**Servo motor for machine axes**

**Who and why**
- Builders of machine tools, feeders and packaging machines need a compact industrial servo motor for direct or belt drive. Some axes hang vertically and must stay put when power goes.

**Performance**
- 12 Nm at standstill, 43 Nm peak, rated speed 3,500 rpm, on a 400 V drive
- Cogging below 0.3 Nm peak to peak
- Rotor inertia at least 0.003 kg m², for heavy tables
- Holds at least 10 Nm with power off
- Knows its position over many turns after a power cut, without homing
- 1 kN radial load at the middle of the shaft end; bearings last 20,000 h at a mean 2,000 rpm

**Must fit**
- Flange 140 mm square, pilot 110 j6 x 3.5, four 11 mm holes on a 165 circle, screws reached from behind
- Shaft end 24 k6 x 50, key 8 x 7 x 40, M8 centre thread
- Power cable to 13 mm through an M20 x 1.5 gland, feedback cable to 10 mm through M16 x 1.5, both from the rear

**Limits**
- 355 mm behind the mounting face, 155 mm wide, 110 mm above the axis, 17 kg
- IP65, rooms to 40 °C, no fan or coolant
- The drive must be able to read winding overheating
- Anything that runs down is changed from behind, with the motor on its machine

**Business**
- 6,000 a year; middle price class, so cost counts but not above service life
- We make drive components, with foundry, press, moulding, machining, heat treatment, winding and coating lines, and suppliers for forgings, sheet metal, electronics, rubber and standard parts.

**Design reasoning**

**1. What the loads come to**

The 1 kN acts 25 mm ahead of the mounting face. With bearing centres 25 and 224 mm behind it, the front bearing carries 1,000 × 249/199 = 1,250 N and the rear one 250 N. Peak torque is 43 Nm. The whole motor must shed its heat through its skin and flange, so losses matter as much as torque.

**2. Inertia sets the rotor diameter**

The rotor is 84 mm across in an 86 mm bore. Magnets give 0.0014 kg m², the steel sleeve 0.0019, and shaft, rings and brake armature about 0.0004: 0.0037 in all. At equal length a 75 mm rotor would give (75/84)⁴ × 0.0037 = 0.0024 and miss the target.

Forty NdFeB arcs lie in five rings of eight under a 0.3 mm glass band. At 3,500 rpm each 22 g magnet pulls 0.022 × 0.039 × 367² = 116 N. The band sees about 20 MPa.

**3. Tooth coils and thin sheets**

Eight poles face twelve slots, with one coil on each tooth. A distributed winding would cross other phases at both ends and lengthen the motor; these coils stand 11.5 mm out of a 126 mm stack.

- Each phase has 96 turns. With an estimated 2.4 mWb a pole it links 96 × 0.866 × 0.957 × 2.4 = 191 mWb, or 1.5 × 4 × 0.191 = 1.15 Nm per peak ampere. So 12 Nm needs 10.5 A and 43 Nm about 38 A.
- At 3,500 rpm the winding induces about 340 V between lines, which leaves some margin on 400 V.
- Sheets are 0.35 mm M270-35A. Eddy loss grows with thickness squared, so 0.5 mm sheets would double it.

**4. Cogging is cancelled in the rotor**

Twelve slots and eight poles cog every 15°. Each magnet ring is set on 3° from the last, so five rings share the period evenly. Twisting the stack would do the same, but would spoil the straight slots that the winding needle and liners need. Moulded cages set the angle, at a cost of 4% in linked flux.

**5. Bearings, and which one is fixed**

The front bearing is a 6206. With a 300 N spring preload its equivalent load is about 1.3 kN: (19.5/1.3)³ = 3,400 million turns, or 28,000 h at 2,000 rpm. A 6205 gives about 10,000 h. The rear bearing is a 6204.

The rear bearing is fixed and the front slides against a wave spring. The brake gap is only 0.3 mm. Were the front bearing fixed, 182 mm of aluminium would outgrow the steel and, 60 K warmer, open the gap by 11.5 × 10⁻⁶ × 182 × 60 = 0.13 mm. From the rear bearing only 2 mm of aluminium counts.

**6. Brake and position sensor share the rear shield**

A spring-applied brake with a sliding splined disc would bring play to a hanging axis. I take a permanent-magnet type: 11 Nm unpowered, released by 24 V. Its armature hub is keyed and pressed on the shaft. One shim sets the gap.

A brushless resolver sits behind the bearing in the same bored hub. A battery-backed board counts turns.

**7. A length of extrusion between two castings**

A one-piece cast barrel needs draft: 1.1° over 192 mm is 3.7 mm a side to be bored away. An extruded 6063-T6 housing has a constant section and any length. Its notched corners leave 13 mm round each mounting screw's centre.

Four M6 tie screws join flange, housing and shield. At 4 Nm each clamps about 3.3 kN, and friction carries 4 × 3.3 × 0.12 × 68 ≈ 108 Nm. The low torque is deliberate: aluminium 80 K warmer stretches the screws further, to about 380 MPa at the thread, against 640 for class 8.8.

The stack is shrunk in with 0.23 mm of interference. At 110 °C the housing has outgrown it by 0.126, and the loosest fit keeps 0.03. I estimate that this still holds over 43 Nm, to be tested.

**8. The shaft**

C45. At the inner end of the output keyway, 1 kN bends with 20 Nm. On the 20 mm core left under the keyway, bending of 26 MPa and shear of 27 MPa combine to 54 MPa. Even tripled for the keyway's notch, that is 162 MPa, below the roughly 250 that C45 endures under reversed load. The sleeve is pressed onto two stepped lands, so it slides freely until both bite.

**9. Leads, terminals and seals**

- Seven leads pass a slit silicone grommet in the shield and loop round its hub, so their plugs can be drawn out of the terminal box. The box stands on the rear cover, and its cable entries reach 4.5 mm past the rear lid.
- Both cables enter the back of the lid, through clear ways of 14 and 10.5 mm.
- O-rings of 1.5 mm cord in 1.15 mm of depth close the round joints with 23% squeeze. Flat gaskets close the box; cast stops hold theirs at 20%.
- An FKM lip seal runs on a hardened track.
- Three 120 °C thermistors, one per phase, report to the drive.

**Making it at 6,000 a year**

- Flange, shield, cover, rear lid, terminal box and box lid: die cast A380, with about 0.5 mm left on turned faces and draft on the cast walls.
- Housing: both spigot seats and the stator bore are cut in one chucking, for alignment.
- Laminations: progressive die; 360 to a motor make over two million a year.
- Cages, end insulators and wedges: moulded PPS-GF40. Terminal carrier: flame-retardant PA6-GF30.
- Slot liners: PET film, cut and folded hot.
- Shaft, sleeve, balance rings and spacers: turned; the shaft's seats are ground.
- Tie screws: at 205 mm longer than standard M6 screws, so cold headed and thread rolled.
- Gaskets are die cut, the grommet is pressed, and the board is made in a panel.
- Bought: bearings, seals, magnets, brake, resolver, connectors, hot-surface sign, standard screws.

**Putting it together**

1. Weld the stack, insulate, wind, add wedges and thermistors, and impregnate.
2. Heat the housing to 180 °C and drop the stator onto its shoulder.
3. Press the sleeve on the shaft; add the front balance ring, cages, unmagnetised magnets, rear balance ring and band; magnetise and balance.
4. Fit the front bearing and the brake armature. Put rear bearing and brake body in the shield, measure, choose the shim and join shield to rotor.
5. Slide both in from behind; add wave spring, flange, tie screws and seal.
6. Fit resolver, board and battery, then cover, terminal box and lids; stick the hot-surface sign on the rear lid.

In service, the rear lid gives access to the battery. Taking the shield right off means drawing the contacts from their plugs.

**Check against the brief**

- 12 Nm and 43 Nm: 10.5 and 38 A on paper; heating at standstill and saturation at peak are to be tested.
- 3,500 rpm on 400 V: the induced voltage leaves room; to be tested under load. Continuous torque falls with speed, to an estimated 8 Nm at 3,500 rpm.
- Cogging: to be tested.
- Inertia: met, 0.0037 kg m² against 0.003.
- Holding: not met hot. The brake is rated 11 Nm, but its magnet weakens with heat: 80 K cost about 9% of its flux, which leaves 11 × 0.91² = 9.1 Nm, and a hanging axis could drop. Before release it takes a brake that holds 10 Nm at the 120 °C where the thermistors trip, 10/0.89² or about 13 Nm cold, perhaps larger and dearer; to be tested hot. Its size has still to be worked out with the maker: the lead slot lies only 1 mm outside the present 78 mm body, so a wider one moves slot and leads, and a longer one the steps of the shaft. The model still has the 11 Nm brake.
- Position after a power cut: to be tested, with battery life.
- 1 kN and 20,000 h: fatigue life met, 28,000 h. Grease life isn't shown: above 70 °C standard grease loses half its life every 15 K, and near 100 °C it would probably fall short. The bearing maker must work it out and name a high-temperature grease, still to be tested hot.
- Flange, shaft and cable interfaces: met. The two glands' hexagons would touch corner to corner, so one must present a flat.
- Size: met; 320 of 355 mm behind the face with blanking plugs, 140.3 of 155 mm wide with the rating plate, 99 of 110 mm above the axis. Glands may stand out 38 mm.
- Mass: met by estimate, 14.6 kg; to be weighed.
- IP65: to be tested, above all at the two cable glands, whose flat seats are only 1 to 1.3 mm wide above the threads. Most gland seals are wider, so the lid's end face must first be raised there, and the pockets beside the threads narrowed; about 11 mm of height is free.
- 40 °C room without fan: to be tested. I expect the frame near 100 °C at rated speed, which is hot to touch and leaves nitrile, good to about 100 °C, no margin. O-rings and gaskets are therefore FKM like the lip seal, and the front bearing has steel shields like the rear one. The board's JST PH connectors are rated to 85 °C only, and a hotter type has to replace them. The rear lid bears a hot-surface sign for whoever changes the battery, and our mounting instructions demand a guard on the machine that keeps hands off the motor and lets air through; it may cost some continuous torque, so the heat test must be run behind one.
- Overheating signal: met. PET is the weakest insulation, so slot temperature must be checked against the 120 °C trip.
- Change from behind: met for the battery; the 14.5 x 25 mm cell comes out through the 76 mm opening under the rear lid. The drive's 8 V must stay on meanwhile, or the turn count is lost.
- Cost: not costed; castings, magnets, brake and resolver have yet to be priced at 6,000 a year.

design.py (build123d, millimetres) builds the pieces and their assembly, and ends with product, the parts list, where each made piece names the folder of its shop programs. Its other words: bodies: what moves as one, the first standing still; joins: how the copies of a body hold; joints: a tree, each at 0 in the pose drawn; cables: drawn only; order: each copy with the way it comes from, and how far; show: about six seconds of the product at work; stands: false if it is held, hung or bolted down; mounted: what a wall, door or bench holds; in_place: wound, tied or threaded where it sits; carries: the load of its use; yearly: how many are made in a year; spec: the ratings, loads, sizes and flows of such a product; drives: what moves each axis; tolerances: datums, sizes and fits that matter, by piece. Part 1 of 3:

FILE: design.py
"""AC servo motor, 140 mm flange: eight poles, 12 Nm, holding brake, multiturn resolver, terminal box.

Round pieces are built about their own z axis, which points the way of the shaft end; their y is up.
A station (..._AT) is a place along the shaft, measured from the mounting face.
"""

from functools import cache
from math import copysign, cos, degrees, dist, lcm, radians, sin, sqrt, tan

from build123d import *


# Shop practice
STOCK = 0.5  # on the machined faces of die castings
DRAFT_OUT, DRAFT_IN, DRAFT_DEEP, CAST_R = 1.5, 3, 1.1, 0.8
LEAD = 0.5  # lead-in chamfer
PLAY = 0.04  # comes off a spigot
PITCH = {3: 0.5, 4: 0.7, 6: 1, 8: 1.25, 12: 1, 16: 1.5, 20: 1.5}
CLEAR = {3: 3.4, 4: 4.5, 6: 6.6}
CORED = {4: (3, 8), 6: (4.6, 11)}  # diameter and depth of the cast lead for a tapped hole
DRILL_POINT = 140
CORD, GROOVE_DEPTH, GROOVE_W = 1.5, 1.15, 2.2  # O-rings
GASKET_T, GASKET_GAP = 1.5, 1.2  # cast stops hold the squeeze at a fifth

# Flange: IEC 60072 holes on 165, pilot 110 j6
FLANGE, FLANGE_T, FLANGE_R = 140, 14, 10
AXIS_HEIGHT = FLANGE / 2
BOLT_CIRCLE, BOLT_HOLE = 165, 11
PILOT_D, PILOT_H = 110, 3.5
RECESS_D, RECESS_DEPTH, FLANGE_FLOOR = 99, 9, 3.5
FLANGE_RIM, FLANGE_POCKET, BOLT_SEAT = 2.8, -4.5, 19
HUB_D, HUB_SUNK = 60, 2
RIBS, RIB_W, RIB_SUNK = 8, 2.4, 3
SEAL_D, SEAL_W, SEAL_AT, SEAL_LIP_D = 52, 7, -11, 44  # DIN 3760 A 30 x 52 x 7
FRONT_BEARING, BALL_D = (30, 62, 16), 9.5  # 6206
FRONT_BEARING_AT, WAVE_H, WAVE_T = -17, 3, 0.75
FRONT_BOSS_D, FRONT_BOSS_AT = 72, -35
FRONT_SPIGOT_D, FRONT_SPIGOT_BORE, SPIGOT_L = 120, 113, 7

# Housing: four flats; a channel and a plain shoulder beside the upper and lower one, a shoulder, a flute and a round lip beside the others; the corners are notched for the mounting screws
HOUSING_L = 192
FLAT_W, SHOULDER_H, LIP_H, LIP_R = 52, 66, 63, 4.5
CHANNEL_W, CHANNEL_H, CHANNEL_EDGE = 3, 65, 67.5
FLUTE_FROM, FLUTE_TO, FLUTE_H = 35, 38, 61.5
NOTCH_W, NOTCH_H = 45, 51
FLAT_BEVEL = 4.5  # at the rear end of the two side flats
HOUSING_BREAK = 0.3  # round the rest of that end; cut but not drawn
HOUSING_BORE = 118  # as extruded
TIE_X, TIE_Y, TIE_L, TIE_THREAD = 56, 38, 205, 10.5  # four M6 through the side lips
TIES = [(i * TIE_X, j * TIE_Y) for i, j in ((1, 1), (-1, 1), (-1, -1), (1, -1))]
TIE_HEAD_D, TIE_HEAD_H, TIE_KEY, TIE_SOCKET, TIE_SHANK, TIE_ROLLED = 10, 4, 4, 2.5, 5.35, 18  # low head as DIN 7984
DOWEL, DOWEL_D, DOWEL_L, DOWEL_HOLE = (TIE_Y, TIE_X), 4, 10, 6
PLATE_L, PLATE_W, PLATE_T, PLATE_AT = 70, 36, 0.25, -145  # rating plate on the far side

# Stator
# The housing is shrunk on at 180 C; the loosest fit of the bands still holds the peak torque when the thermistors trip
STATOR_D, STATOR_BORE, SHRINK_FIT = 122, 86, 0.23
SHEET, STACK_L, STACK_AT = 0.35, 126, -42  # thin sheets keep the frame under 100 C at rated speed
SHEETS = round(STACK_L / SHEET)
SLOTS, TOOTH_W, SLOT_TOP, SLOT_BOTTOM, SLOT_MOUTH, SLOT_R = 12, 11, 44.5, 54.5, 3, 0.6
SLOT_ANGLE = 360 / SLOTS
SEAMS, SEAM_R = 3, 1.2
# The liner folds under the tooth tips and the wedge lies inside its lips: 3 mm of creepage at the stack's ends, and 4 at the slot's mouth
LINER_T, LINER_PLAY, LINER_OUT, LINER_LIP, LINER_LIP_R = 0.25, 0.1, 3, 1.7, 0.5  # the play takes up the stagger of the sheets; the lips end that far from the slot's middle
LINER_L, LINER_TOP, LINER_BACK = STACK_L + 2 * LINER_OUT, SLOT_TOP + LINER_PLAY, SLOT_BOTTOM - LINER_PLAY
LANE = 2.5  # left between two coils for the winding needle, 2.1 thick; the wedge's web then fills it and parts the phases
WEDGE_W, WEDGE_T, WEDGE_WEB, WEDGE_ROOT, WEDGE_PLAY = 11.4, 0.9, 1.6, 0.5, 0.05
CAP_D, CAP_BORE, CAP_H, CAP_NOSE, CAP_NOSE_R, CAP_TAB, CAP_TAB_T, CAP_WALL = 116.4, 111.2, 12, 4.5, 1.5, 43.6, 1.8, 2
COIL_GAP, COIL_END = LINER_PLAY + LINER_T, 7
COIL_TOP, COIL_BOTTOM = SLOT_TOP + COIL_GAP + WEDGE_PLAY + WEDGE_T, SLOT_BOTTOM - COIL_GAP
COIL_L = STACK_L + 2 * (CAP_NOSE + COIL_END)
COIL_REAR_AT = STACK_AT - (STACK_L + COIL_L) / 2
SENSOR_COILS, SENSOR_R, SENSOR_W, SENSOR_L, SENSOR_H = (0, 1, 2), 51, 3.4, 7, 3  # one thermistor in each phase
FIRST_COIL = 60

# Rotor
POLES, MAGNET_ARC, MAGNET_T, MAGNET_L, MAGNET_PLAY = 8, 38, 4.7, 24, 0.2
ROWS = 5
SKEW = 360 / lcm(SLOTS, POLES) / ROWS  # from row to row: the five share one cogging period evenly, and so cancel its first four harmonics
CAGE_D, CAGE_T, CAGE_PLAY, FINGER_T, FINGER_ARC = 82.6, 1, 0.1, 2.3, 6.8
TONGUE_FROM, TONGUE_ARC, TONGUE_H, TONGUE_PLAY = -3, 2.1, 0.8, 0.1  # angles from the middle of a finger
ROW_PITCH = CAGE_T + MAGNET_L + MAGNET_PLAY
SLEEVE_D, SLEEVE_L, SLEEVE_HOLE, SLEEVE_HOLE_R, BAND_T = 74, ROWS * ROW_PITCH + CAGE_T, 14, 27, 0.3
FRONT_LAND, REAR_LAND, LAND_L, ROTOR_PRESS = 32, 30, 20, 0.04  # the sleeve slides on freely until both lands bite: 35 kN of press, 500 Nm
RING_D, RING_T, RING_SEAT, RING_PRESS = 82, 5, 39, 0.08

# Shaft: end DIN 748 24 k6 x 50, centre hole DIN 332 D M8
SHAFT_D, SHAFT_L, K_FIT = 24, 50, 0.01
CENTRE_THREAD, CENTRE_CONE = 19, 12
COLLAR_D, WAIST_D = 37, 31.5
TRACK_D, TRACK_AT, TRACK_LEAD_D, TRACK_LEAD = 29.9, -13, 27.3, 20  # the seal's track lies low in 30 h11, so that the bearing passes clear over it; both it and its lead-in cone to DIN 3760
KEY_W, KEY_H, KEYWAY_W, KEYWAY_DEPTH, KEYWAY_PLAY = 8, 7, 7.97, 4, 0.2  # DIN 6885 A in a P9 keyway
KEYS = {"Output": (40, 25), "Brake": (14, -190)}  # length, station
KEY_ANGLE = -25
BRAKE_SEAT, BRAKE_PRESS, BRAKE_LAND = 25, 0.03, 11  # the hub takes the key before it reaches its press fit
TAIL_D, NUT_D, NUT_H, TAIL_AT = 12.7, 12, 6, -270
CLIP_GROOVE, CLIP_T, CLIP_W, CLIP_PLAY = 28.6, 1.5, 3.5, 0.1  # DIN 471 30: it bears on the outer flank of its groove

# Rear shield
SHIELD_AT = -FLANGE_T - HOUSING_L
SHIELD_D, SHIELD_T, SHIELD_STEP = 135, 14, 0.3
CHEEK_SPAN, CHEEK_W, CHEEK_R = 129, 57, 4  # the two flat sides, which end in a step above and below
SPIGOT_D, SPIGOT_BORE = 123, 115
EAR_R, EAR_T, EAR_SEAT = 6, 4, 13  # the tie screws' heads lie sunk in the rim, behind thin ears
DOWEL_BOSS, DOWEL_BOSS_L = 9, 9
SHIELD_WALL, SHIELD_RIM, SHIELD_WELL, SHIELD_POCKET, BRAKE_SINK = 5, 3.2, 99, -5, 2
REAR_BEARING, REAR_BEARING_AT, REAR_LIP_D = (20, 47, 14), -217, 41  # 6204
# A bevelled retaining ring wedges the outer ring onto its lip, and takes up 0.3 of tolerance in doing so
BORE_CLIP_D, BORE_CLIP_T, BORE_CLIP_W, BORE_CLIP_BEVEL, BORE_GROOVE_D, BORE_GROOVE_PLAY = 49, 1.75, 4.4, 15, 50.5, 0.3
REAR_SPIGOT_D, REAR_SPIGOT_L, REAR_SPIGOT_BORE = 99, 6, 92
REAR_HUB_D, POST_R, POST_D, POST_THREAD = 58.5, 31, 6.5, 7
POST_ANGLES, CLAMP_ANGLES = (30, 150, 270), (90, 210, 330)
WAY_R, WAY_W, WAY_ARC = 42.6, 5, 44  # slot for the leads
LEADS, GROMMET_LIP = {-9.5: 2.4, -6: 1.3, -3.2: 1.3, 0: 2.4, 3.2: 1.3, 6: 1.3, 9.5: 2.4}, 1.5  # place in the slot and diameter
GROMMET_SLIT = 0.8  # from each hole to the inner edge
EARTH, EARTH_H, EARTH_THREAD, EARTH_BOSS = (-39.5, 0), 8, 8, 9
LUG_T, LUG_L, LUG_BARREL, LUG_WASHER_T = 0.8, 13.5, 4, 0.7

# Permanent-magnet brake
BRAKE_D, BRAKE_L, BRAKE_BORE, BRAKE_GAP = 78, 26, 38, 0.3
BRAKE_AT = SHIELD_AT - SHIELD_T + SHIELD_WALL
BRAKE_SCREW_R, BRAKE_ANGLES, BRAKE_THREAD = 35, (0, 120, 240), 8.5
BRAKE_HUB_AT, BRAKE_HUB_L, BRAKE_HUB_T, BRAKE_LEAF_T = -180, 18, 4, 0.5
# The resolver nut clamps hub, spacer, shim, inner ring, second spacer and resolver rotor against one shoulder
SHIM_D, SHIM_T = 28, 0.5  # DIN 988, on the whole face of the inner ring; thicker and thinner ones set the gap
SPACER_D, SPACER_FOOT, SPACER_PLAY = 32, 5, 0.1
SPACER_AT = BRAKE_HUB_AT - BRAKE_HUB_L
SPACER_L = SPACER_AT - REAR_BEARING_AT - SHIM_T

# Size 21 resolver and its board
RESOLVER_D, RESOLVER_L, RESOLVER_SEAT, RESOLVER_NECK, RESOLVER_BORE = 52.4, 25, 20, 46, 33
RESOLVER_AT, RESOLVER_PROUD, CLAMP_T = -236, 0.8, 3
HUB_END_AT = RESOLVER_AT - RESOLVER_SEAT
POST_L, BOARD_D, BOARD_T, BOARD_HOLE = 20, 72, 1.6, 3.2  # board and resolver pass the opening under the rear lid
BOARD_AT = HUB_END_AT - POST_L
SOCKETS = {"Resolver": (6, -24, 0, 90), "Signal": (10, 0, 20, 0), "Battery": (2, 24, -5, 90)}  # JST PH: poles, x, y, angle
PH_PITCH, PH_H, PH_PLUG_H, PLUG_GRIP = 2, 6, 8, 0.04
CELL_D, CELL_L, CELL_CLIP_T, CELL_REACH = 14.5, 25, 1.2, 13  # IEC 1/2 AA

# Rear cover and its lid
COVER_AT = SHIELD_AT - SHIELD_T
COVER_D, COVER_L, COVER_DRAFT, COVER_EDGE = 107, 86, 1, 1.5
COVER_BORE, COVER_END, COVER_OPENING = 98.2, 6, 76
RIDGE_X, RIDGE_Y, RIDGE_L, RIDGE_R = 32.5, -43.5, 82, 5.2  # round the two lower screws
LEDGE_X, LEDGE_Y, LEDGE_R = 32, 46.5, 5.5  # round the two upper screws, whose heads stand behind it as small ears
LEDGE_LEAN, LEDGE_KNEE, LEDGE_BLEND, LEDGE_FLARE = 6, 39, 12, 28  # its flank leans out, and from the knee down flares into the barrel
LEDGE_SCREWS, RIDGE_SCREWS = [(i * LEDGE_X, LEDGE_Y) for i in (1, -1)], [(i * RIDGE_X, RIDGE_Y) for i in (-1, 1)]
COVER_SCREWS = LEDGE_SCREWS + RIDGE_SCREWS
COVER_GRIP, COVER_THREAD, COVER_SEAT, LEDGE_CORE_D, RIDGE_CORE_D, RIDGE_CORED = 8, 9.2, 8, 7.6, 6.2, 32
PEDESTAL_W, PEDESTAL_H, PEDESTAL_L = 57, 55, 78
PEDESTAL_WAY_L, PEDESTAL_WAY_W = 65, 47
REAR_LID_D, REAR_LID_T, REAR_LID_R = 100, 6, 2.5
REAR_LID_WALL, REAR_LID_SPIGOT, REAR_LID_SINK, REAR_LID_SEAT = 3, 5.5, 3, 6.5
REAR_LID_SCREW_R, REAR_LID_THREAD = 43.5, 6
PRY_W, PRY_H, PRY_R, PRY_ANGLE = 8, 1.5, 44, 22.5  # two notches for a screwdriver, outside the seal
SIGN_R, SIGN_T = 29, 0.25  # hot-surface sign on the rear lid, a triangle of 50 a side

# Terminal box and its lid; their x runs along the shaft and their z is up
BOX_AT, BOX_L, BOX_W, BOX_H, BOX_R = -258, 81, 60, 14.8, 5.5
BOX_WALL, WINDOW_X, WINDOW_L, WINDOW_W = 3, -1.5, 52, 32
CORNERS = [(i * (BOX_L / 2 - BOX_R), j * (BOX_W / 2 - BOX_R)) for i in (1, -1) for j in (1, -1)]
CORNER_STOP, CORNER_BOSS = 3.4, 6.6  # from a lid screw to the edge of its stop and of its boss
BOX_SCREWS = [(i * 21, j * 21) for i in (1, -1) for j in (1, -1)]  # about the window
CARRIER_SCREWS = [(i * 9, j * 22) for i in (1, -1) for j in (1, -1)]
BOX_THREAD, LID_THREAD, CARRIER_THREAD, BOND_THREAD = 7.4, 10.2, 7, 7.6
BOX_EARTH, BOX_EARTH_ANGLE, LID_EARTH = (-32.5, 7, 11.5), 195, (-11, -19, 15.5)  # faces of the earth bosses
CARRIER_L, CARRIER_W, CARRIER_T, CARRIER_H = 48, 51, 2, 12
HEADERS = {"Power": (4, 1, 7.62, 15), "Auxiliary": (4, 1, 3.81, 1), "Feedback": (5, 2, 3.5, -13)}  # poles, rows, pitch, x
HEADER_UP, HEADER_DOWN, HEADER_WALL, PLUG_OUT = 11, 9, 1.2, 5
RIM_H, HOOD_H, HOOD_W, HOOD_FRONT, HOOD_R, LID_SCREW_L = 11, 27, 54, 31.5, 5, 20
SCALLOPS, SCALLOP_R, SCALLOP_WALL = [(27, 16.5), (-29, 20.3)], 4, 2.5  # inner corners of the front and rear notches for the lid screws
ENTRY_L, ENTRY_W, ENTRY_LOW, ENTRY_H, ENTRY_R, ENTRY_EDGE = 18, 58, 6.5, HOOD_H, 4, 1.2
# Entries for EMC cable glands: M20 x 1.5, 24 across flats, for the power cable of 13 at most, and M16 x 1.5, 20 across flats, for the feedback cable of 10 at most
ENTRIES = {"Power": (20, 14, 11.25, 14.5), "Feedback": (16, 10.5, -13.25, 16.8)}  # thread, clear way, y, z
ENTRY_THREAD, ENTRY_DEPTH, ENTRY_BOSS = 10, 32, 25
ENTRY_POCKETS = [(25, 15.5, 3.2, 12, 12), (-25, 16, 3.2, 12, 12), (-2, 16.7, 2.8, 15.6, 13.5)]  # y, z, width, height, depth
BLANK_RIM, BLANK_H, BLANK_L = 2, 3, 7  # blanking plugs
BOX_Z = AXIS_HEIGHT + PEDESTAL_H + GASKET_GAP
LID_Z = BOX_Z + BOX_H + GASKET_GAP


def lean(depth, angle):
    """How far a drafted wall moves over its depth."""
    return depth * tan(radians(angle))


def polar(r, angle):
    return r * cos(radians(angle)), r * sin(radians(angle))


def outline(points, plane=Plane.XY):
    """A sketch through corners (x, y) or (x, y, radius)."""
    with BuildSketch() as sketch:
        with BuildLine():
            Polyline([p[:2] for p in points], close=True)
        make_face()
        for radius in sorted({p[2] for p in points if len(p) == 3}):
            fillet([v for v in sketch.vertices() if any(p[2:] == (radius,) and dist(p[:2], (v.X, v.Y)) < 1e-6 for p in points)], radius)
    face = sketch.face()
    return plane * (face if face.normal_at().Z > 0 else -face)


def section(points):
    """Half of a round piece, through corners (r, z), to be revolved about z."""
    return outline(points, Plane.XZ)


def band(inner, outer, z0, z1):
    """The section of a plain ring between two diameters."""
    return section([(inner / 2, z0), (outer / 2, z0), (outer / 2, z1), (inner / 2, z1)])


def extrude_drafted(sketch=None, *, amount, taper, mode=Mode.ADD):
    """An extrusion along z whose walls lean in by taper, or out if it is negative, as true planes and cones."""
    prisms = extrude(sketch, amount=amount, mode=Mode.PRIVATE)
    way = Axis((0, 0, 0), (0, 0, amount))
    foot = Plane((0, 0, prisms.vertices().sort_by(way)[0].Z), z_dir=way.direction)
    add([prism.draft(prism.faces().filter_by(Axis.Z, reverse=True), foot, taper) for prism in prisms.solids()], mode=mode)


def around(sketch, count):
    """Copies of a sketch, evenly spaced about z."""
    return Sketch([sketch.rotate(Axis.Z, 360 / count * k) for k in range(count)])


def drill_tip(d):
    return d / 2 / tan(radians(DRILL_POINT / 2))


def drill_depth(d, thread):
    """Depth of the full core diameter under a blind thread."""
    return thread + 1.6 * PITCH[d]


@cache
def tapped_hole(d, thread):
    """A blind tapped hole, from z = 0 down."""
    core, depth = d - PITCH[d], drill_depth(d, thread)
    with BuildPart() as hole:
        revolve(section([(0, 0), (d / 2, 0), (d / 2, -thread), (core / 2, -thread), (core / 2, -depth), (0, -depth - drill_tip(core))]), Axis.Z)
    return hole.part


@cache
def dowel_hole(d):
    """A blind reamed hole, from z = 0 down."""
    pilot, depth = DOWEL_D - 0.2, DOWEL_HOLE + 0.6
    with BuildPart() as hole:
        revolve(section([(0, 0), (d / 2 + 0.3, 0), (d / 2, -0.3), (d / 2, -DOWEL_HOLE), (pilot / 2, -DOWEL_HOLE), (pilot / 2, -depth), (0, -depth - drill_tip(pilot))]), Axis.Z)
    return hole.part


@cache
def core_pin(d, depth, angle=2):
    """A cored blind hole, from z = 0 down."""
    with BuildPart() as pin:
        with BuildSketch():
            Circle(d / 2)
        extrude_drafted(amount=-depth, taper=angle)
    return pin.part


def upward(points, z):
    """Places on the level z for holes that run up from it."""
    return [Location((*p, z), (180, 0, 0)) for p in points]


def spigot(d, root, tip):
    """The turned outline of a spigot, from its tip to its root."""
    r, way = (d - PLAY) / 2, 1 if tip > root else -1
    return [(r - LEAD, tip), (r, tip - way * LEAD), (r, root)]


def ring_groove(d, middle):
    """The section of the O-ring groove in a spigot that enters a bore d."""
    return band(d - 2 * GROOVE_DEPTH, d + 1, middle - GROOVE_W / 2, middle + GROOVE_W / 2)


# ---------------------------------------------------------------- flange

FLANGE_PARTING = -FLANGE_T - STOCK
FRONT_SEAT_R = FRONT_BEARING[1] / 2 + 0.01  # H6: the outer ring slides
FLANGE_FACE = [(RECESS_D / 2 - 1, PILOT_H), (PILOT_D / 2 - LEAD, PILOT_H), (PILOT_D / 2, PILOT_H - LEAD), (PILOT_D / 2, 0), (FLANGE * 0.7, 0)]
FLANGE_SEAL_SEAT = [(HUB_D / 2 + 1, -HUB_SUNK), (SEAL_D / 2 + LEAD, -HUB_SUNK), (SEAL_D / 2, -HUB_SUNK - 1), (SEAL_D / 2, SEAL_AT), (SEAL_LIP_D / 2 - 1, SEAL_AT)]
FLANGE_BACK = [(FRONT_SPIGOT_BORE / 2 - 1, -FLANGE_T - SPIGOT_L), *spigot(FRONT_SPIGOT_D, -FLANGE_T, -FLANGE_T - SPIGOT_L), (FLANGE * 0.7, -FLANGE_T)]
FLANGE_BEARING_SEAT = [(FRONT_BOSS_D / 2 + 1, FRONT_BOSS_AT), (FRONT_SEAT_R + 1, FRONT_BOSS_AT), (FRONT_SEAT_R, FRONT_BOSS_AT + 1), (FRONT_SEAT_R, FRONT_BEARING_AT + WAVE_H),
                       (SEAL_LIP_D / 2, FRONT_BEARING_AT + WAVE_H), (SEAL_LIP_D / 2, SEAL_AT + 1)]
FLANGE_GROOVE_Z = -FLANGE_T - SPIGOT_L / 2
BOLTS = [polar(BOLT_CIRCLE / 2, 45 + 90 * k) for k in range(4)]


@cache
def flange_pockets():
    """The hollow between the spigot, the plate's rim and the bosses."""
    parting, depth = Plane.XY.offset(FLANGE_PARTING), FLANGE_POCKET - FLANGE_PARTING
    with BuildPart() as pockets:
        with BuildSketch(parting):
            RectangleRounded(FLANGE - 2 * FLANGE_RIM, FLANGE - 2 * FLANGE_RIM, FLANGE_R - FLANGE_RIM)
        extrude_drafted(amount=depth, taper=DRAFT_IN)
        for places, r in (([(0, 0)], FRONT_SPIGOT_D / 2 + 2.8), (TIES, 6), ([DOWEL], 5.4)):
            with BuildSketch(parting), Locations(*places):
                Circle(r)
            extrude_drafted(amount=depth, taper=-DRAFT_IN, mode=Mode.SUBTRACT)
        with BuildSketch(parting), GridLocations(*[2 * BOLTS[0][0] + BOLT_SEAT] * 2, 2, 2):
            RectangleRounded(2 * BOLT_SEAT, 2 * BOLT_SEAT, BOLT_SEAT / 2)
        extrude_drafted(amount=depth, taper=-DRAFT_IN, mode=Mode.SUBTRACT)
        fillet(pockets.edges().group_by(Axis.Z)[-1], CAST_R)
    return pockets.part


@cache
def flange_casting():
    top, back, floor = PILOT_H + STOCK, -FLANGE_T - SPIGOT_L - STOCK, -RECESS_DEPTH - FLANGE_FLOOR
    boss_end, hub_top, wave_seat = FRONT_BOSS_AT - STOCK, -HUB_SUNK + STOCK, FRONT_BEARING_AT + WAVE_H - STOCK
    pocket_floor, groove_r, lip_r = FLANGE_POCKET, RECESS_D / 2 + 3, SEAL_LIP_D / 2 - STOCK
    with BuildPart() as flange:
        with BuildSketch(Plane.XY.offset(FLANGE_PARTING)):
            RectangleRounded(FLANGE, FLANGE, FLANGE_R)
        extrude_drafted(amount=FLANGE_T + 2 * STOCK, taper=DRAFT_OUT)
        # Pilot and spigot
        revolve(section([(0, top), (PILOT_D / 2 + STOCK, top), (PILOT_D / 2 + STOCK + lean(top, DRAFT_IN), 0), (0, 0)]), Axis.Z)
        revolve(section([(0, back), (FRONT_SPIGOT_D / 2 + STOCK, back), (FRONT_SPIGOT_D / 2 + STOCK + lean(SPIGOT_L, DRAFT_OUT), -FLANGE_T), (0, -FLANGE_T)]), Axis.Z)
        # Hollow back and bearing boss
        revolve(section([(0, back), (FRONT_SPIGOT_BORE / 2, back), (FRONT_SPIGOT_BORE / 2 - lean(pocket_floor - back, 2), pocket_floor, 1.2), (groove_r, pocket_floor, 1.2),
                         (groove_r - lean(pocket_floor - floor, DRAFT_IN), floor, 2), (0, floor)]), Axis.Z, mode=Mode.SUBTRACT)
        revolve(section([(0, boss_end), (FRONT_BOSS_D / 2, boss_end), (FRONT_BOSS_D / 2 + lean(floor - boss_end, DRAFT_OUT), floor), (0, floor)]), Axis.Z)
        # Front recess round the hub, and the cored bore
        revolve(section([(0, top), (RECESS_D / 2, top), (RECESS_D / 2 - lean(top + RECESS_DEPTH, DRAFT_IN), -RECESS_DEPTH, 1.5),
                         (HUB_D / 2 + lean(hub_top + RECESS_DEPTH, DRAFT_IN), -RECESS_DEPTH, 1), (HUB_D / 2, hub_top), (SEAL_D / 2 - 0.3, hub_top),
                         (SEAL_D / 2 - 0.8, SEAL_AT + STOCK), (lip_r, SEAL_AT + STOCK), (lip_r - 0.15, floor), (lip_r, wave_seat),
                         (FRONT_SEAT_R - 1, wave_seat), (FRONT_SEAT_R - 0.3, boss_end), (0, boss_end)]), Axis.Z, mode=Mode.SUBTRACT)
        # Ribs in the recess
        root = RIB_W + 2 * lean(RECESS_DEPTH + 1 - RIB_SUNK, DRAFT_IN)
        rib = outline([(-root / 2, -RECESS_DEPTH - 1), (root / 2, -RECESS_DEPTH - 1), (RIB_W / 2, -RIB_SUNK, 0.6), (-RIB_W / 2, -RIB_SUNK, 0.6)], Plane.YZ.offset(HUB_D / 2 - 1))
        extrude(around(rib, RIBS), amount=(RECESS_D - HUB_D) / 2 + 2)
        # Ribs behind them
        rib = outline([(-1.7, floor + 1), (-1.3, floor - 6.5, 0.6), (1.3, floor - 6.5, 0.6), (1.7, floor + 1)], Plane.YZ.offset(FRONT_BOSS_D / 2 - 1))
        web = outline([(-1.7, floor + 1), (1.7, floor + 1), (2.1, pocket_floor + 1), (-2.1, pocket_floor + 1)], Plane.YZ.offset(groove_r - 2))
        extrude(around(rib, RIBS), amount=(FRONT_SPIGOT_BORE - FRONT_BOSS_D) / 2 + 2)
        extrude(around(web, RIBS), amount=FRONT_SPIGOT_BORE / 2 - groove_r + 3)
        # Cored back of the plate, and cored holes
        add(flange_pockets(), mode=Mode.SUBTRACT)
        with Locations(*upward(TIES, FLANGE_PARTING)):
            add(core_pin(*CORED[6]), mode=Mode.SUBTRACT)
        with Locations(*upward([DOWEL], FLANGE_PARTING)):
            add(core_pin(CORED[4][0], DOWEL_HOLE + 1), mode=Mode.SUBTRACT)
        with BuildSketch(Plane.XY.offset(FLANGE_PARTING)), Locations(*BOLTS):
            Circle(BOLT_HOLE / 2 - 0.3)
        extrude_drafted(amount=FLANGE_T + 2 * STOCK, taper=2.5, mode=Mode.SUBTRACT)
    return flange.part


def beyond(path, z):
    """The section between a turned outline and the level z: what the tool takes away."""
    return section([*path, (path[-1][0], z), (path[0][0], z)])


def bore(path, z):
    """The section inside a bored outline whose mouth opens toward the level z."""
    return section([*path, (0, path[-1][1]), (0, z), (path[0][0], z)])


def make_flange():
    with BuildPart() as flange:
        add(flange_casting())
        revolve(beyond(FLANGE_FACE, PILOT_H + 2), Axis.Z, mode=Mode.SUBTRACT)
        revolve(bore(FLANGE_SEAL_SEAT, 0), Axis.Z, mode=Mode.SUBTRACT)
        revolve(beyond(FLANGE_BACK, FRONT_BOSS_AT), Axis.Z, mode=Mode.SUBTRACT)
        revolve(bore(FLANGE_BEARING_SEAT, FRONT_BOSS_AT - 2), Axis.Z, mode=Mode.SUBTRACT)
        revolve(ring_groove(FRONT_SPIGOT_D, FLANGE_GROOVE_Z), Axis.Z, mode=Mode.SUBTRACT)
        with Locations(*BOLTS):
            Hole(BOLT_HOLE / 2)
        with Locations(*upward(TIES, -FLANGE_T)):
            add(tapped_hole(6, TIE_THREAD), mode=Mode.SUBTRACT)
        with Locations(*upward([DOWEL], -FLANGE_T)):
            add(dowel_hole(DOWEL_D + 0.05), mode=Mode.SUBTRACT)
    return flange.part


# ---------------------------------------------------------------- housing

HOUSING_SHOULDER = STACK_AT + FLANGE_T
STACK_END = HOUSING_SHOULDER - STACK_L
# The shield's seat, the stator's bore and the flange's seat step down from the rear, so that one pass bores all three, and the stack drops clear as far as its seat
HOUSING_SEATS = [(SPIGOT_D / 2 + LEAD, -HOUSING_L), (SPIGOT_D / 2, 1.2 - HOUSING_L), (SPIGOT_D / 2, STACK_END - 3), (STATOR_D / 2, STACK_END - 1),
                 (STATOR_D / 2, HOUSING_SHOULDER), (FRONT_SPIGOT_D / 2, HOUSING_SHOULDER), (FRONT_SPIGOT_D / 2, 2)]
HOUSING_MOUTH = [(FRONT_SPIGOT_D / 2 + LEAD, 0), (FRONT_SPIGOT_D / 2 - LEAD, -2.4)]


def housing_corners():
    """The outer corners (x, y, radius) of the extruded section."""
    edge = FLAT_W / 2
    top = [(edge, FLANGE / 2, 0.8), (edge, CHANNEL_H, 0.8), (edge + CHANNEL_W, CHANNEL_H, 0.8), (edge + CHANNEL_W, CHANNEL_EDGE, 0.6), (NOTCH_W, LIP_H, 2), (NOTCH_W, NOTCH_H, 1.5)]
    side = [(edge, FLANGE / 2, 0.8), (edge, SHOULDER_H, 0.5), (FLUTE_FROM, SHOULDER_H - 1, 0.6), (FLUTE_FROM + 0.5, FLUTE_H, 0.8), (FLUTE_TO - 0.5, FLUTE_H, 0.8),
            (FLUTE_TO, LIP_H + 0.5, 0.5), (NOTCH_W, LIP_H - 0.5, LIP_R), (NOTCH_W, NOTCH_H, 1.5)]
    quarter = top + [(y, x, r) for x, y, r in reversed(side)]
    half = quarter + [(x, -y, r) for x, y, r in reversed(quarter)]
    return half + [(-x, -y, r) for x, y, r in half]


@cache
def housing_profile():
    with BuildSketch() as profile:
        add(outline(housing_corners()))
        Circle(HOUSING_BORE / 2, mode=Mode.SUBTRACT)
        with Locations(*TIES):
            Circle(CLEAR[6] / 2, mode=Mode.SUBTRACT)
    return profile.sketch


def make_housing():
    with BuildPart() as housing:
        extrude(housing_profile(), amount=-HOUSING_L)
        revolve(bore(HOUSING_MOUTH, 1), Axis.Z, mode=Mode.SUBTRACT)
        revolve(bore(HOUSING_SEATS, -HOUSING_L - 1), Axis.Z, mode=Mode.SUBTRACT)
        for side in (1, -1):
            bevel = [(side * (FLANGE / 2 - FLAT_BEVEL), -HOUSING_L), (side * (FLANGE / 2 + 1), -HOUSING_L), (side * (FLANGE / 2 + 1), FLAT_BEVEL + 1 - HOUSING_L)]
            extrude(outline(bevel, Plane.XZ), amount=FLAT_W, both=True, mode=Mode.SUBTRACT)
        with Locations(Location((*DOWEL, 0)), *upward([DOWEL], -HOUSING_L)):
            add(dowel_hole(DOWEL_D - 0.02), mode=Mode.SUBTRACT)
    return housing.part


def make_rating_plate():
    with BuildPart() as plate:
        with BuildSketch():
            RectangleRounded(PLATE_L, PLATE_W, 2)
        extrude(amount=PLATE_T)
    return plate.part


# ---------------------------------------------------------------- rear shield

BRAKE_FACE, REAR_SHOULDER = BRAKE_AT - SHIELD_AT, REAR_BEARING_AT - SHIELD_AT
RESOLVER_FLOOR, HUB_END = RESOLVER_AT - SHIELD_AT, HUB_END_AT - SHIELD_AT
SHIELD_FRONT = [(SPIGOT_BORE / 2 - 1, SPIGOT_L), *spigot(SPIGOT_D, 0, SPIGOT_L), (FLANGE * 0.6, 0)]
SHIELD_BRAKE_SEAT = [(BRAKE_D / 2 + 1, BRAKE_FACE + BRAKE_SINK + 0.5), (BRAKE_D / 2 + 0.02, BRAKE_FACE + BRAKE_SINK - LEAD), (BRAKE_D / 2 + 0.02, BRAKE_FACE), (REAR_LIP_D / 2 - 1.5, BRAKE_FACE)]
SHIELD_BACK = [(REAR_SPIGOT_BORE / 2 - 1, -SHIELD_T - REAR_SPIGOT_L), *spigot(REAR_SPIGOT_D, -SHIELD_T, -SHIELD_T - REAR_SPIGOT_L), (FLANGE * 0.6, -SHIELD_T)]
SHIELD_BORE = [(POST_R + POST_D, HUB_END), (RESOLVER_D / 2 + LEAD, HUB_END), (RESOLVER_D / 2 + 0.01, HUB_END + LEAD), (RESOLVER_D / 2 + 0.01, RESOLVER_FLOOR),
               (REAR_BEARING[1] / 2 + LEAD, RESOLVER_FLOOR), (REAR_BEARING[1] / 2, RESOLVER_FLOOR + 1), (REAR_BEARING[1] / 2, REAR_SHOULDER),
               (REAR_LIP_D / 2, REAR_SHOULDER), (REAR_LIP_D / 2, BRAKE_FACE + 1)]
SHIELD_GROOVE_Z, REAR_GROOVE_Z = SPIGOT_L / 2, -SHIELD_T - REAR_SPIGOT_L / 2
BORE_CLIP_Z = REAR_SHOULDER - REAR_BEARING[2]
BORE_GROOVE_FLANK = [(d / 2, BORE_CLIP_Z - BORE_CLIP_T + lean((d - REAR_BEARING[1]) / 2, BORE_CLIP_BEVEL)) for d in (REAR_BEARING[1] - 1, BORE_GROOVE_D)]
BRAKE_SCREWS = [polar(BRAKE_SCREW_R, a) for a in BRAKE_ANGLES]
POSTS, CLAMPS = [polar(POST_R, a) for a in POST_ANGLES], [polar(POST_R, a) for a in CLAMP_ANGLES]


def lead_way(r=WAY_R, width=WAY_W):
    with BuildSketch() as way:
        SlotArc(Edge.make_three_point_arc(*[polar(r, 90 + k * WAY_ARC / 2) for k in (-1, 0, 1)]), width)
    return way.sketch


@cache
def shield_pockets():
    """The hollow in the back of the rim, between its bosses."""
    back = Plane.XY.offset(-SHIELD_T - STOCK)
    depth = SHIELD_POCKET - back.origin.Z
    with BuildPart() as pockets:
        with BuildSketch(back):
            Circle(SHIELD_D / 2 - SHIELD_RIM)
            Rectangle(CHEEK_SPAN - 2 * SHIELD_RIM, FLANGE, mode=Mode.INTERSECT)
            Circle(COVER_D / 2, mode=Mode.SUBTRACT)
        extrude_drafted(amount=depth, taper=DRAFT_IN)
        fillet(pockets.edges().group_by(Axis.Z)[-1], 1.5)
        with BuildSketch(back), Locations(*COVER_SCREWS):
            Circle(4.6)
        extrude_drafted(amount=depth, taper=-DRAFT_IN, mode=Mode.SUBTRACT)
    return pockets.part


@cache
def shield_casting():
    top, back, hub_end = SPIGOT_L + STOCK, -SHIELD_T - STOCK, HUB_END - STOCK
    floor, rim_end, seat = BRAKE_FACE - 0.5, -SHIELD_T - REAR_SPIGOT_L - STOCK, BRAKE_FACE + STOCK
    front, flat, shoulder = Plane.XY.offset(STOCK), FLANGE / 2 - SHIELD_STEP, CHANNEL_EDGE - SHIELD_STEP
    with BuildPart() as shield:
        # A round body with two flat cheeks, and a pad that carries the housing's top flat on to the terminal box
        with BuildSketch(front):
            Circle(SHIELD_D / 2)
            Rectangle(CHEEK_SPAN, FLANGE, mode=Mode.INTERSECT)
            RectangleRounded(CHEEK_SPAN, CHEEK_W, CHEEK_R)
            with Locations((0, flat)):
                RectangleRounded(FLAT_W, flat, 1, align=(Align.CENTER, Align.MAX))
        extrude_drafted(amount=back - STOCK, taper=DRAFT_OUT)
        # Thin shoulders and ears close the ends of the housing's lips
        pad = [(FLAT_W / 2 - 1, shoulder), (NOTCH_W - 0.5, LIP_H - SHIELD_STEP, 2.5), (NOTCH_W - 0.5, TIE_Y)]
        with BuildSketch(front):
            add(outline(pad + [(-x, *rest) for x, *rest in reversed(pad)]))
            with Locations(*TIES):
                Circle(EAR_R)
        extrude_drafted(amount=-EAR_T - STOCK, taper=DRAFT_OUT)
        with BuildSketch(front), Locations(DOWEL):
            Circle(DOWEL_BOSS / 2)
        extrude_drafted(amount=-DOWEL_BOSS_L - STOCK, taper=DRAFT_OUT)
        with BuildSketch(Plane.XY.offset(-EAR_T)), Locations(*TIES):
            Circle(EAR_SEAT / 2)
        extrude_drafted(amount=back + EAR_T, taper=-DRAFT_IN, mode=Mode.SUBTRACT)
        # Spigots, hub and the hollow front with its seat for the brake
        revolve(section([(0, top), (SPIGOT_D / 2 + STOCK, top), (SPIGOT_D / 2 + STOCK + lean(top, DRAFT_OUT), 0), (0, 0)]), Axis.Z)
        revolve(section([(REAR_SPIGOT_BORE / 2, rim_end), (REAR_SPIGOT_D / 2 + STOCK, rim_end), (REAR_SPIGOT_D / 2 + STOCK + 0.2, -SHIELD_T), (REAR_SPIGOT_BORE / 2 - 0.35, -SHIELD_T)]), Axis.Z)
        step, well, brake = SHIELD_POCKET + 4, SHIELD_WELL / 2, BRAKE_D / 2
        revolve(section([(0, top), (SPIGOT_BORE / 2, top), (SPIGOT_BORE / 2 - lean(top - step, DRAFT_IN), step, 1.5), (well, step, 1.5), (well - lean(step - floor, DRAFT_IN), floor, 1.5),
                         (brake + 3.5, floor), (brake + 3, BRAKE_FACE + BRAKE_SINK), (brake - 0.4, BRAKE_FACE + BRAKE_SINK), (brake - 0.6, seat), (0, seat)]), Axis.Z, mode=Mode.SUBTRACT)
        revolve(section([(0, hub_end), (REAR_HUB_D / 2, hub_end), (REAR_HUB_D / 2 + lean(back - hub_end, 1), back), (0, back)]), Axis.Z)
        # Bosses for the resolver clamps, the board's posts and the earth screw
        with BuildSketch(Plane.XY.offset(back)), Locations(*POSTS, *CLAMPS):
            Circle(POST_D / 2 + lean(back - hub_end, 1))
        extrude_drafted(amount=hub_end - back, taper=1)
        with BuildSketch(Plane.XY.offset(back)), Locations(EARTH):
            Circle(EARTH_BOSS / 2)
        extrude_drafted(amount=-EARTH_H, taper=2)
        # Cored bore, lead slot, pockets, room for the terminal box's front, and holes
        lip_r, seat_r = REAR_LIP_D / 2 - STOCK, REAR_BEARING[1] / 2
        revolve(section([(0, seat), (lip_r - 0.2, seat), (lip_r, REAR_SHOULDER - STOCK), (seat_r - 1, REAR_SHOULDER - STOCK), (seat_r - 0.3, RESOLVER_FLOOR - STOCK),
                         (RESOLVER_D / 2 - 1, RESOLVER_FLOOR - STOCK), (RESOLVER_D / 2 - 0.3, hub_end), (0, hub_end)]), Axis.Z, mode=Mode.SUBTRACT)
        extrude_drafted(Plane.XY.offset(back) * lead_way(), amount=BRAKE_FACE + BRAKE_SINK - back, taper=DRAFT_IN, mode=Mode.SUBTRACT)
        add(shield_pockets(), mode=Mode.SUBTRACT)
        with BuildSketch(Plane.XY.offset(back)), Locations((0, PEDESTAL_H)):
            Rectangle(BOX_W + 1.6, BOX_H + 2, align=(Align.CENTER, Align.MIN))
        extrude_drafted(amount=BOX_AT + BOX_L / 2 + 0.6 - SHIELD_AT - back, taper=DRAFT_IN, mode=Mode.SUBTRACT)
        with Locations(*upward(COVER_SCREWS, back), *upward([EARTH], back - EARTH_H)):
            add(core_pin(*CORED[4]), mode=Mode.SUBTRACT)
        with Locations(*upward(TIES, -EAR_T)):
            add(core_pin(CLEAR[6] - 0.6, EAR_T + STOCK), mode=Mode.SUBTRACT)
        with Locations((*DOWEL, STOCK)):
            add(core_pin(CORED[4][0], DOWEL_HOLE + 1), mode=Mode.SUBTRACT)
    return shield.part


def make_rear_shield():
    with BuildPart() as shield:
        add(shield_casting())
        revolve(beyond(SHIELD_FRONT, SPIGOT_L + 2), Axis.Z, mode=Mode.SUBTRACT)
        revolve(bore(SHIELD_BRAKE_SEAT, 0), Axis.Z, mode=Mode.SUBTRACT)
        revolve(beyond(SHIELD_BACK, -SHIELD_T - REAR_SPIGOT_L - 1), Axis.Z, mode=Mode.SUBTRACT)
        revolve(bore(SHIELD_BORE, HUB_END - 2), Axis.Z, mode=Mode.SUBTRACT)
        revolve(ring_groove(SPIGOT_D, SHIELD_GROOVE_Z), Axis.Z, mode=Mode.SUBTRACT)
        revolve(ring_groove(REAR_SPIGOT_D, REAR_GROOVE_Z), Axis.Z, mode=Mode.SUBTRACT)
        revolve(beyond(BORE_GROOVE_FLANK, BORE_CLIP_Z + BORE_GROOVE_PLAY), Axis.Z, mode=Mode.SUBTRACT)
        with Locations(*TIES):
            Hole(CLEAR[6] / 2)
        with Locations(*BRAKE_SCREWS):
            Hole(CLEAR[4] / 2)
        with Locations(*upward(COVER_SCREWS, -SHIELD_T)):
            add(tapped_hole(4, COVER_THREAD), mode=Mode.SUBTRACT)
        with Locations(*upward(POSTS + CLAMPS, HUB_END)):
            add(tapped_hole(3, POST_THREAD), mode=Mode.SUBTRACT)
        with Locations(*upward([EARTH], -SHIELD_T - STOCK - EARTH_H)):
            add(tapped_hole(4, EARTH_THREAD), mode=Mode.SUBTRACT)
        with Locations(DOWEL):
            add(dowel_hole(DOWEL_D + 0.05), mode=Mode.SUBTRACT)
    return shield.part


def in_way(x):
    return x, sqrt(WAY_R ** 2 - x ** 2)


def make_lead_grommet():
    """It fills the shield's slot from z = 0 up. Slit, it goes over the finished leads, and comes off them again."""
    with BuildPart() as grommet:
        extrude_drafted(lead_way(), amount=SHIELD_WALL, taper=DRAFT_IN)
        extrude(lead_way(WAY_R - 1, WAY_W + 2.6), amount=-GROMMET_LIP)
        for x, d in LEADS.items():
            with Locations(in_way(x)):
                Hole(d / 2)
                Box(GROMMET_SLIT, WAY_W + 2, 3 * SHIELD_WALL, align=(Align.CENTER, Align.MAX, Align.CENTER), mode=Mode.SUBTRACT)
    return grommet.part


# ---------------------------------------------------------------- rear cover and rear lid

COVER_FRONT_SEAT = [(REAR_SPIGOT_D / 2 + LEAD, 0), (REAR_SPIGOT_D / 2, -1.2), (REAR_SPIGOT_D / 2, -REAR_SPIGOT_L - 1), (COVER_BORE / 2 - 1, -REAR_SPIGOT_L - 1)]
COVER_REAR_SEAT = [(COVER_OPENING / 2 + LEAD, -COVER_L), (COVER_OPENING / 2, LEAD - COVER_L), (COVER_OPENING / 2, COVER_END + 1 - COVER_L)]
REAR_LID_SCREWS = [polar(REAR_LID_SCREW_R, 90 * k) for k in range(4)]
PEDESTAL = Plane((0, PEDESTAL_H, BOX_AT + WINDOW_X - COVER_AT), x_dir=(0, 0, 1), z_dir=(0, 1, 0))  # at the middle of the window


@cache
def cover_room():
    """The inside of the cover, with the bosses for the rear lid's screws."""
    floor, end = COVER_END - COVER_L, -COVER_L - STOCK
    with BuildPart() as room:
        revolve(section([(0, STOCK), (COVER_BORE / 2, STOCK), (COVER_BORE / 2 - lean(STOCK - floor, DRAFT_DEEP), floor, 2), (COVER_OPENING / 2 - 0.3, floor),
                         (COVER_OPENING / 2 - 0.7, end), (0, end)]), Axis.Z)
        with BuildSketch(Plane.XY.offset(floor - 1)), Locations(*REAR_LID_SCREWS):
            Circle(4)
        extrude_drafted(amount=4.5, taper=DRAFT_IN, mode=Mode.SUBTRACT)
    return room.part


@cache
def cover_window():
    """The way for the leads up through the pedestal, between the bosses for the box's screws."""
    with BuildPart() as window:
        with BuildSketch(PEDESTAL.offset(3)):
            RectangleRounded(PEDESTAL_WAY_L, PEDESTAL_WAY_W, 3)
        extrude(amount=-19, taper=DRAFT_IN)
        with BuildSketch(PEDESTAL.offset(3)), Locations(*BOX_SCREWS):
            Circle(4.5)
        extrude(amount=-19, taper=-DRAFT_IN, mode=Mode.SUBTRACT)
        with Locations(PEDESTAL.offset(2)), Locations(*BOX_SCREWS):
            add(core_pin(CORED[4][0] + 0.1, CORED[4][1] + 2))
    return window.part


@cache
def cover_cores():
    """The cored lengths of the screw holes: the upper two pins run right through, and are held at both ends."""
    with BuildPart() as cores:
        with Locations(*[(*p, STOCK) for p in LEDGE_SCREWS]):
            add(core_pin(LEDGE_CORE_D, RIDGE_L + STOCK, COVER_DRAFT))
        with Locations(*[(*p, STOCK) for p in RIDGE_SCREWS]):
            add(core_pin(RIDGE_CORE_D, RIDGE_CORED, COVER_DRAFT))
    return cores.part


def ledge_section():
    """The ledge under the terminal box, at its front; its feet lie inside the barrel."""
    flank, foot = LEDGE_X + LEDGE_R / cos(radians(LEDGE_LEAN)), COVER_D / 4
    knee = flank + lean(LEDGE_Y - LEDGE_KNEE, LEDGE_LEAN)
    side = [(knee + lean(LEDGE_KNEE - foot, LEDGE_FLARE), foot), (knee, LEDGE_KNEE, LEDGE_BLEND), (flank - lean(LEDGE_R, LEDGE_LEAN), LEDGE_Y + LEDGE_R, LEDGE_R)]
    return outline(side + [(-x, *rest) for x, *rest in reversed(side)])


@cache
def cover_casting():
    front, end = Plane.XY.offset(STOCK), -COVER_L - STOCK
    with BuildPart() as cover:
        revolve(section([(0, STOCK), (COVER_D / 2, STOCK), (COVER_D / 2 - lean(STOCK - end, COVER_DRAFT), end, COVER_EDGE), (0, end)]), Axis.Z)
        extrude_drafted(front * ledge_section(), amount=-RIDGE_L - STOCK, taper=COVER_DRAFT)
        # Ridges for the lower screws, and the pedestal
        with BuildSketch(front):
            for x, y in RIDGE_SCREWS:
                SlotCenterPoint((0.9 * x, 0.9 * y), (x, y), 2 * RIDGE_R)
        extrude_drafted(amount=-RIDGE_L - 2 * STOCK, taper=COVER_DRAFT)
        top = PEDESTAL_H + 0.3 + lean(PEDESTAL_L, COVER_DRAFT)
        with BuildSketch(front), Locations((0, top)):
            Rectangle(PEDESTAL_W, top - LEDGE_Y, align=(Align.CENTER, Align.MAX))
        extrude_drafted(amount=-PEDESTAL_L - STOCK, taper=COVER_DRAFT)
        add(cover_room(), mode=Mode.SUBTRACT)
        add([cover_window(), cover_cores()], mode=Mode.SUBTRACT)
    return cover.part

def make_rear_cover():
    with BuildPart() as cover:
        add(cover_casting())
        revolve(band(0, FLANGE, 0, 1), Axis.Z, mode=Mode.SUBTRACT)
        revolve(band(0, FLANGE, -COVER_L - 1, -COVER_L), Axis.Z, mode=Mode.SUBTRACT)
        revolve(bore(COVER_FRONT_SEAT, 1), Axis.Z, mode=Mode.SUBTRACT)
        revolve(bore(COVER_REAR_SEAT, -COVER_L - 1), Axis.Z, mode=Mode.SUBTRACT)
        with BuildSketch(PEDESTAL):
            Rectangle(2 * COVER_L, COVER_D)
        extrude(amount=3, mode=Mode.SUBTRACT)
        with Locations(PEDESTAL), Locations(*BOX_SCREWS):
            add(tapped_hole(4, BOX_THREAD), mode=Mode.SUBTRACT)
        with Locations(*upward(RIDGE_SCREWS, -COVER_L)):
            CounterBoreHole(CLEAR[4] / 2, COVER_SEAT / 2, COVER_L - RIDGE_L, depth=COVER_L)
        with Locations(*upward(REAR_LID_SCREWS, -COVER_L)):
            add(tapped_hole(3, REAR_LID_THREAD), mode=Mode.SUBTRACT)
    return cover.part


REAR_LID_FACE = [(COVER_OPENING / 2 - 4.5, REAR_LID_SPIGOT), *spigot(COVER_OPENING, 0, REAR_LID_SPIGOT), (REAR_LID_D / 2 + 1, 0)]


@cache
def pry_notches():
    """Cast into the joint face of the rear lid, at its rim."""
    with BuildPart() as notches:
        with BuildSketch(Plane.XY.offset(-PRY_H)), PolarLocations(PRY_R, 2, PRY_ANGLE):
            RectangleRounded(REAR_LID_D / 2 - PRY_R + 3, PRY_W, 1.5, align=(Align.MIN, Align.CENTER))
        extrude_drafted(amount=PRY_H + STOCK, taper=-2 * DRAFT_IN)
    return notches.part


@cache
def rear_lid_casting():
    top, dish = REAR_LID_SPIGOT + STOCK, COVER_OPENING / 2 - REAR_LID_WALL - 0.3
    with BuildPart() as lid:
        revolve(section([(0, -REAR_LID_T), (REAR_LID_D / 2 - lean(REAR_LID_T, 2), -REAR_LID_T, REAR_LID_R), (REAR_LID_D / 2, STOCK), (COVER_OPENING / 2 + STOCK + 0.15, STOCK),
                         (COVER_OPENING / 2 + STOCK, top), (dish, top), (dish - 0.5, REAR_LID_WALL - REAR_LID_T, 1.5), (0, REAR_LID_WALL - REAR_LID_T)]), Axis.Z)
        add(pry_notches(), mode=Mode.SUBTRACT)
    return lid.part


def make_rear_lid():
    with BuildPart() as lid:
        add(rear_lid_casting())
        revolve(beyond(REAR_LID_FACE, REAR_LID_SPIGOT + 2), Axis.Z, mode=Mode.SUBTRACT)
        revolve(ring_groove(COVER_OPENING, REAR_LID_SPIGOT / 2), Axis.Z, mode=Mode.SUBTRACT)
        with Locations(*upward(REAR_LID_SCREWS, -REAR_LID_T)):
            CounterBoreHole(CLEAR[3] / 2, REAR_LID_SEAT / 2, REAR_LID_SINK, depth=REAR_LID_T)
    return lid.part


def make_warning_sign():
    with BuildPart() as sign:
        extrude(outline([(*polar(SIGN_R, angle), 3) for angle in (90, 210, 330)]), amount=SIGN_T)
    return sign.part


# ---------------------------------------------------------------- terminal box

def corner_blocks(reach):
    """The four corners of the box, as far in as reach from the lid screws."""
    with BuildSketch() as blocks:
        with GridLocations(BOX_L, BOX_W, 2, 2):
            RectangleRounded(2 * (BOX_R + reach), 2 * (BOX_R + reach), reach)
    return blocks.sketch


def box_room():
    """The inside of the terminal box at its seam, between the corner bosses."""
    with BuildSketch() as room:
        Rectangle(BOX_L - 2 * BOX_WALL, BOX_W - 2 * BOX_WALL)
        add(corner_blocks(CORNER_BOSS), mode=Mode.SUBTRACT)
        fillet([v for v in room.vertices() if abs(v.X) > BOX_L / 2 - BOX_WALL - 0.1 or abs(v.Y) > BOX_W / 2 - BOX_WALL - 0.1], 1.5)
    return room.sketch


@cache
def box_casting():
    seam = Plane.XY.offset(BOX_H)
    with BuildPart() as box:
        with BuildSketch(seam):
            RectangleRounded(BOX_L, BOX_W, BOX_R)
        extrude_drafted(amount=-BOX_H, taper=DRAFT_OUT)
        # Room and posts for the carrier
        extrude_drafted(seam * box_room(), amount=BOX_WALL - BOX_H, taper=2.5, mode=Mode.SUBTRACT)
        fillet(box.edges().group_by(Axis.Z)[1], CAST_R)
        with BuildSketch(Plane.XY.offset(BOX_WALL - 1)), Locations(*[(x, y * 1.07) for x, y in CARRIER_SCREWS]):
            SlotOverall(10.5, 7.4, rotation=90)
        extrude_drafted(amount=CARRIER_H - BOX_WALL + 1, taper=2.5)
        # Boss for the earth screw, tied to the rear wall
        with BuildSketch(Plane.XY.offset(BOX_WALL - 1)), Locations((BOX_EARTH[0] + EARTH_BOSS / 2, BOX_EARTH[1])):
            RectangleRounded(EARTH_BOSS + 2, EARTH_BOSS, 3, align=(Align.MAX, Align.CENTER))
        extrude_drafted(amount=BOX_EARTH[2] - BOX_WALL + 1, taper=2.5)
        # Stops for both gaskets, which the screws clamp metal on metal, and the window to the motor
        with BuildSketch(seam):
            RectangleRounded(BOX_L, BOX_W, BOX_R)
            add(corner_blocks(CORNER_STOP), mode=Mode.INTERSECT)
        extrude_drafted(amount=GASKET_GAP, taper=DRAFT_IN)
        with BuildSketch(), Locations((WINDOW_X, 0)):
            RectangleRounded(PEDESTAL_WAY_L + 1.6, PEDESTAL_WAY_W + 0.6, 3)
        extrude_drafted(amount=-GASKET_GAP, taper=DRAFT_IN)
        with BuildSketch(Plane.XY.offset(BOX_WALL)), Locations((WINDOW_X, 0)):
            RectangleRounded(WINDOW_L + 0.5, WINDOW_W + 0.5, 4)
        extrude_drafted(amount=-BOX_WALL - GASKET_GAP, taper=DRAFT_IN, mode=Mode.SUBTRACT)
        with Locations(*[(*p, BOX_H + GASKET_GAP) for p in CORNERS]):
            add(core_pin(*CORED[4]), mode=Mode.SUBTRACT)
        with Locations(BOX_EARTH):
            add(core_pin(*CORED[4]), mode=Mode.SUBTRACT)
    return box.part


def make_terminal_box():
    with BuildPart() as box:
        add(box_casting())
        with Locations((WINDOW_X, 0)), Locations(*BOX_SCREWS):
            Hole(CLEAR[4] / 2)
        with Locations(*[(*p, BOX_H + GASKET_GAP) for p in CORNERS]):
            add(tapped_hole(4, LID_THREAD), mode=Mode.SUBTRACT)
        with Locations(*[(*p, CARRIER_H) for p in CARRIER_SCREWS]):
            add(tapped_hole(3, CARRIER_THREAD), mode=Mode.SUBTRACT)
        with Locations(BOX_EARTH):
            add(tapped_hole(4, BOND_THREAD), mode=Mode.SUBTRACT)
    return box.part


ENTRY_FACE = -BOX_L / 2 - ENTRY_L


def entry_plane(name):
    """On the end face of the entry block, looking out."""
    return Plane((ENTRY_FACE, *ENTRIES[name][2:]), x_dir=(0, 1, 0), z_dir=(-1, 0, 0))


def scallops(wall=0.0):
    """The four notches in the hood's corners, grown by wall."""
    with BuildSketch() as notches:
        with Locations(*[(x + copysign(BOX_W / 4, x), side * (y + BOX_W / 4)) for x, y in SCALLOPS for side in (1, -1)]):
            RectangleRounded(BOX_W / 2 + 2 * wall, BOX_W / 2 + 2 * wall, SCALLOP_R + wall)
    return notches.sketch


@cache
def lid_room():
    """The hollows of the box lid that open downward, round the boss for its earth screw."""
    x, y, z = LID_EARTH
    with BuildPart() as room:
        with BuildSketch(), Locations((-BOX_L / 2 + BOX_WALL + 0.5, 0)):
            Rectangle(BOX_L / 2 + HOOD_FRONT - 2 * BOX_WALL - 0.5, HOOD_W - 2 * BOX_WALL, align=(Align.MIN, Align.CENTER))
        extrude_drafted(amount=HOOD_H - BOX_WALL - 0.5, taper=2)
        fillet(room.edges().group_by(Axis.Z)[-1], 2)
        extrude_drafted(scallops(SCALLOP_WALL), amount=HOOD_H, taper=-2, mode=Mode.SUBTRACT)
        extrude_drafted(Plane.XY.offset(RIM_H - BOX_WALL) * offset(box_room(), -0.25, mode=Mode.PRIVATE), amount=BOX_WALL - RIM_H, taper=-2.5)
        with Locations(*upward(CORNERS, 0)):
            add(core_pin(CLEAR[4] - 0.3, RIM_H))
        with BuildSketch(Plane.XY.offset(z)), Locations((x, y + EARTH_BOSS / 2)):
            RectangleRounded(EARTH_BOSS, EARTH_BOSS + 4, 3, align=(Align.CENTER, Align.MAX))
        extrude_drafted(amount=HOOD_H - z, taper=-DRAFT_IN, mode=Mode.SUBTRACT)
        with Locations(*upward([(x, y)], z)):
            add(core_pin(*CORED[4]))
    return room.part


@cache
def lid_entries():
    """The cored cable entries, which narrow to their clear ways and run on past the screws' bosses, and the pockets round them."""
    with BuildPart() as entries:
        for name, (d, way, *_) in ENTRIES.items():
            plane, core = entry_plane(name), (d - PITCH[d]) / 2 - 0.3
            side = [(core + lean(3, 2), 3), (core - lean(ENTRY_THREAD + 3, 2), -ENTRY_THREAD - 3), (way / 2 + lean(ENTRY_DEPTH - ENTRY_L, 1), -ENTRY_L), (way / 2, -ENTRY_DEPTH)]
            revolve(plane.location * section([(0, 3), *side, (0, -ENTRY_DEPTH)]), Axis(plane.origin, plane.z_dir))
        for y, z, width, height, depth in ENTRY_POCKETS:
            with BuildSketch(Plane.YZ.offset(ENTRY_FACE)), Locations((y, z)):
                SlotOverall(height, width, rotation=90)
            extrude(amount=depth, taper=2)
    return entries.part


@cache
def lid_casting():
    with BuildPart() as hood:
        with BuildSketch(Plane.XY.offset(RIM_H - 1)), Locations((-BOX_L / 2 - ENTRY_L, 0)):
            RectangleRounded(BOX_L / 2 + ENTRY_L + HOOD_FRONT, HOOD_W, HOOD_R + 1.5, align=(Align.MIN, Align.CENTER))
        extrude_drafted(amount=HOOD_H - RIM_H + 1, taper=2)
        fillet(hood.edges().group_by(Axis.Z)[-1], HOOD_R)
        extrude_drafted(Plane.XY.offset(RIM_H - 1) * scallops(), amount=HOOD_H, taper=-2, mode=Mode.SUBTRACT)
        split(bisect_by=Plane.YZ.offset(-BOX_L / 2 - 4.5))
    with BuildPart() as block:
        with BuildSketch(Plane.XY.offset(ENTRY_LOW - 1)), Locations((-BOX_L / 2 + 0.8, 0)):
            RectangleRounded(ENTRY_L + ENTRY_R + 2, ENTRY_W, ENTRY_R + 1, align=(Align.MAX, Align.CENTER))
        extrude_drafted(amount=ENTRY_H - ENTRY_LOW + 1, taper=DRAFT_OUT)
        fillet(block.edges().group_by(Axis.Z)[-1], ENTRY_R)
        split(bisect_by=Plane.YZ.offset(ENTRY_FACE))
        fillet(block.faces().sort_by(Axis.X)[0].edges().sort_by(Axis.Z)[1:], ENTRY_EDGE)
        split(bisect_by=Plane((-BOX_L / 2, 0, ENTRY_LOW), z_dir=(sin(radians(DRAFT_OUT)), 0, cos(radians(DRAFT_OUT)))))
    with BuildPart() as belly:  # under the power entry
        with BuildSketch(entry_plane("Power")):
            Circle(ENTRY_BOSS / 2)
        extrude(amount=-ENTRY_L - 1, taper=-DRAFT_OUT)
        split(bisect_by=Plane.XY.offset(ENTRY_LOW + 1), keep=Keep.BOTTOM)
    with BuildPart() as lid:
        with BuildSketch():
            RectangleRounded(BOX_L, BOX_W, BOX_R)
        extrude_drafted(amount=RIM_H, taper=DRAFT_OUT)
        fillet(lid.edges().group_by(Axis.Z)[-1], 0.8)
        add([hood.part, block.part, belly.part])
        add(lid_room(), mode=Mode.SUBTRACT)
        add(lid_entries(), mode=Mode.SUBTRACT)
    return lid.part
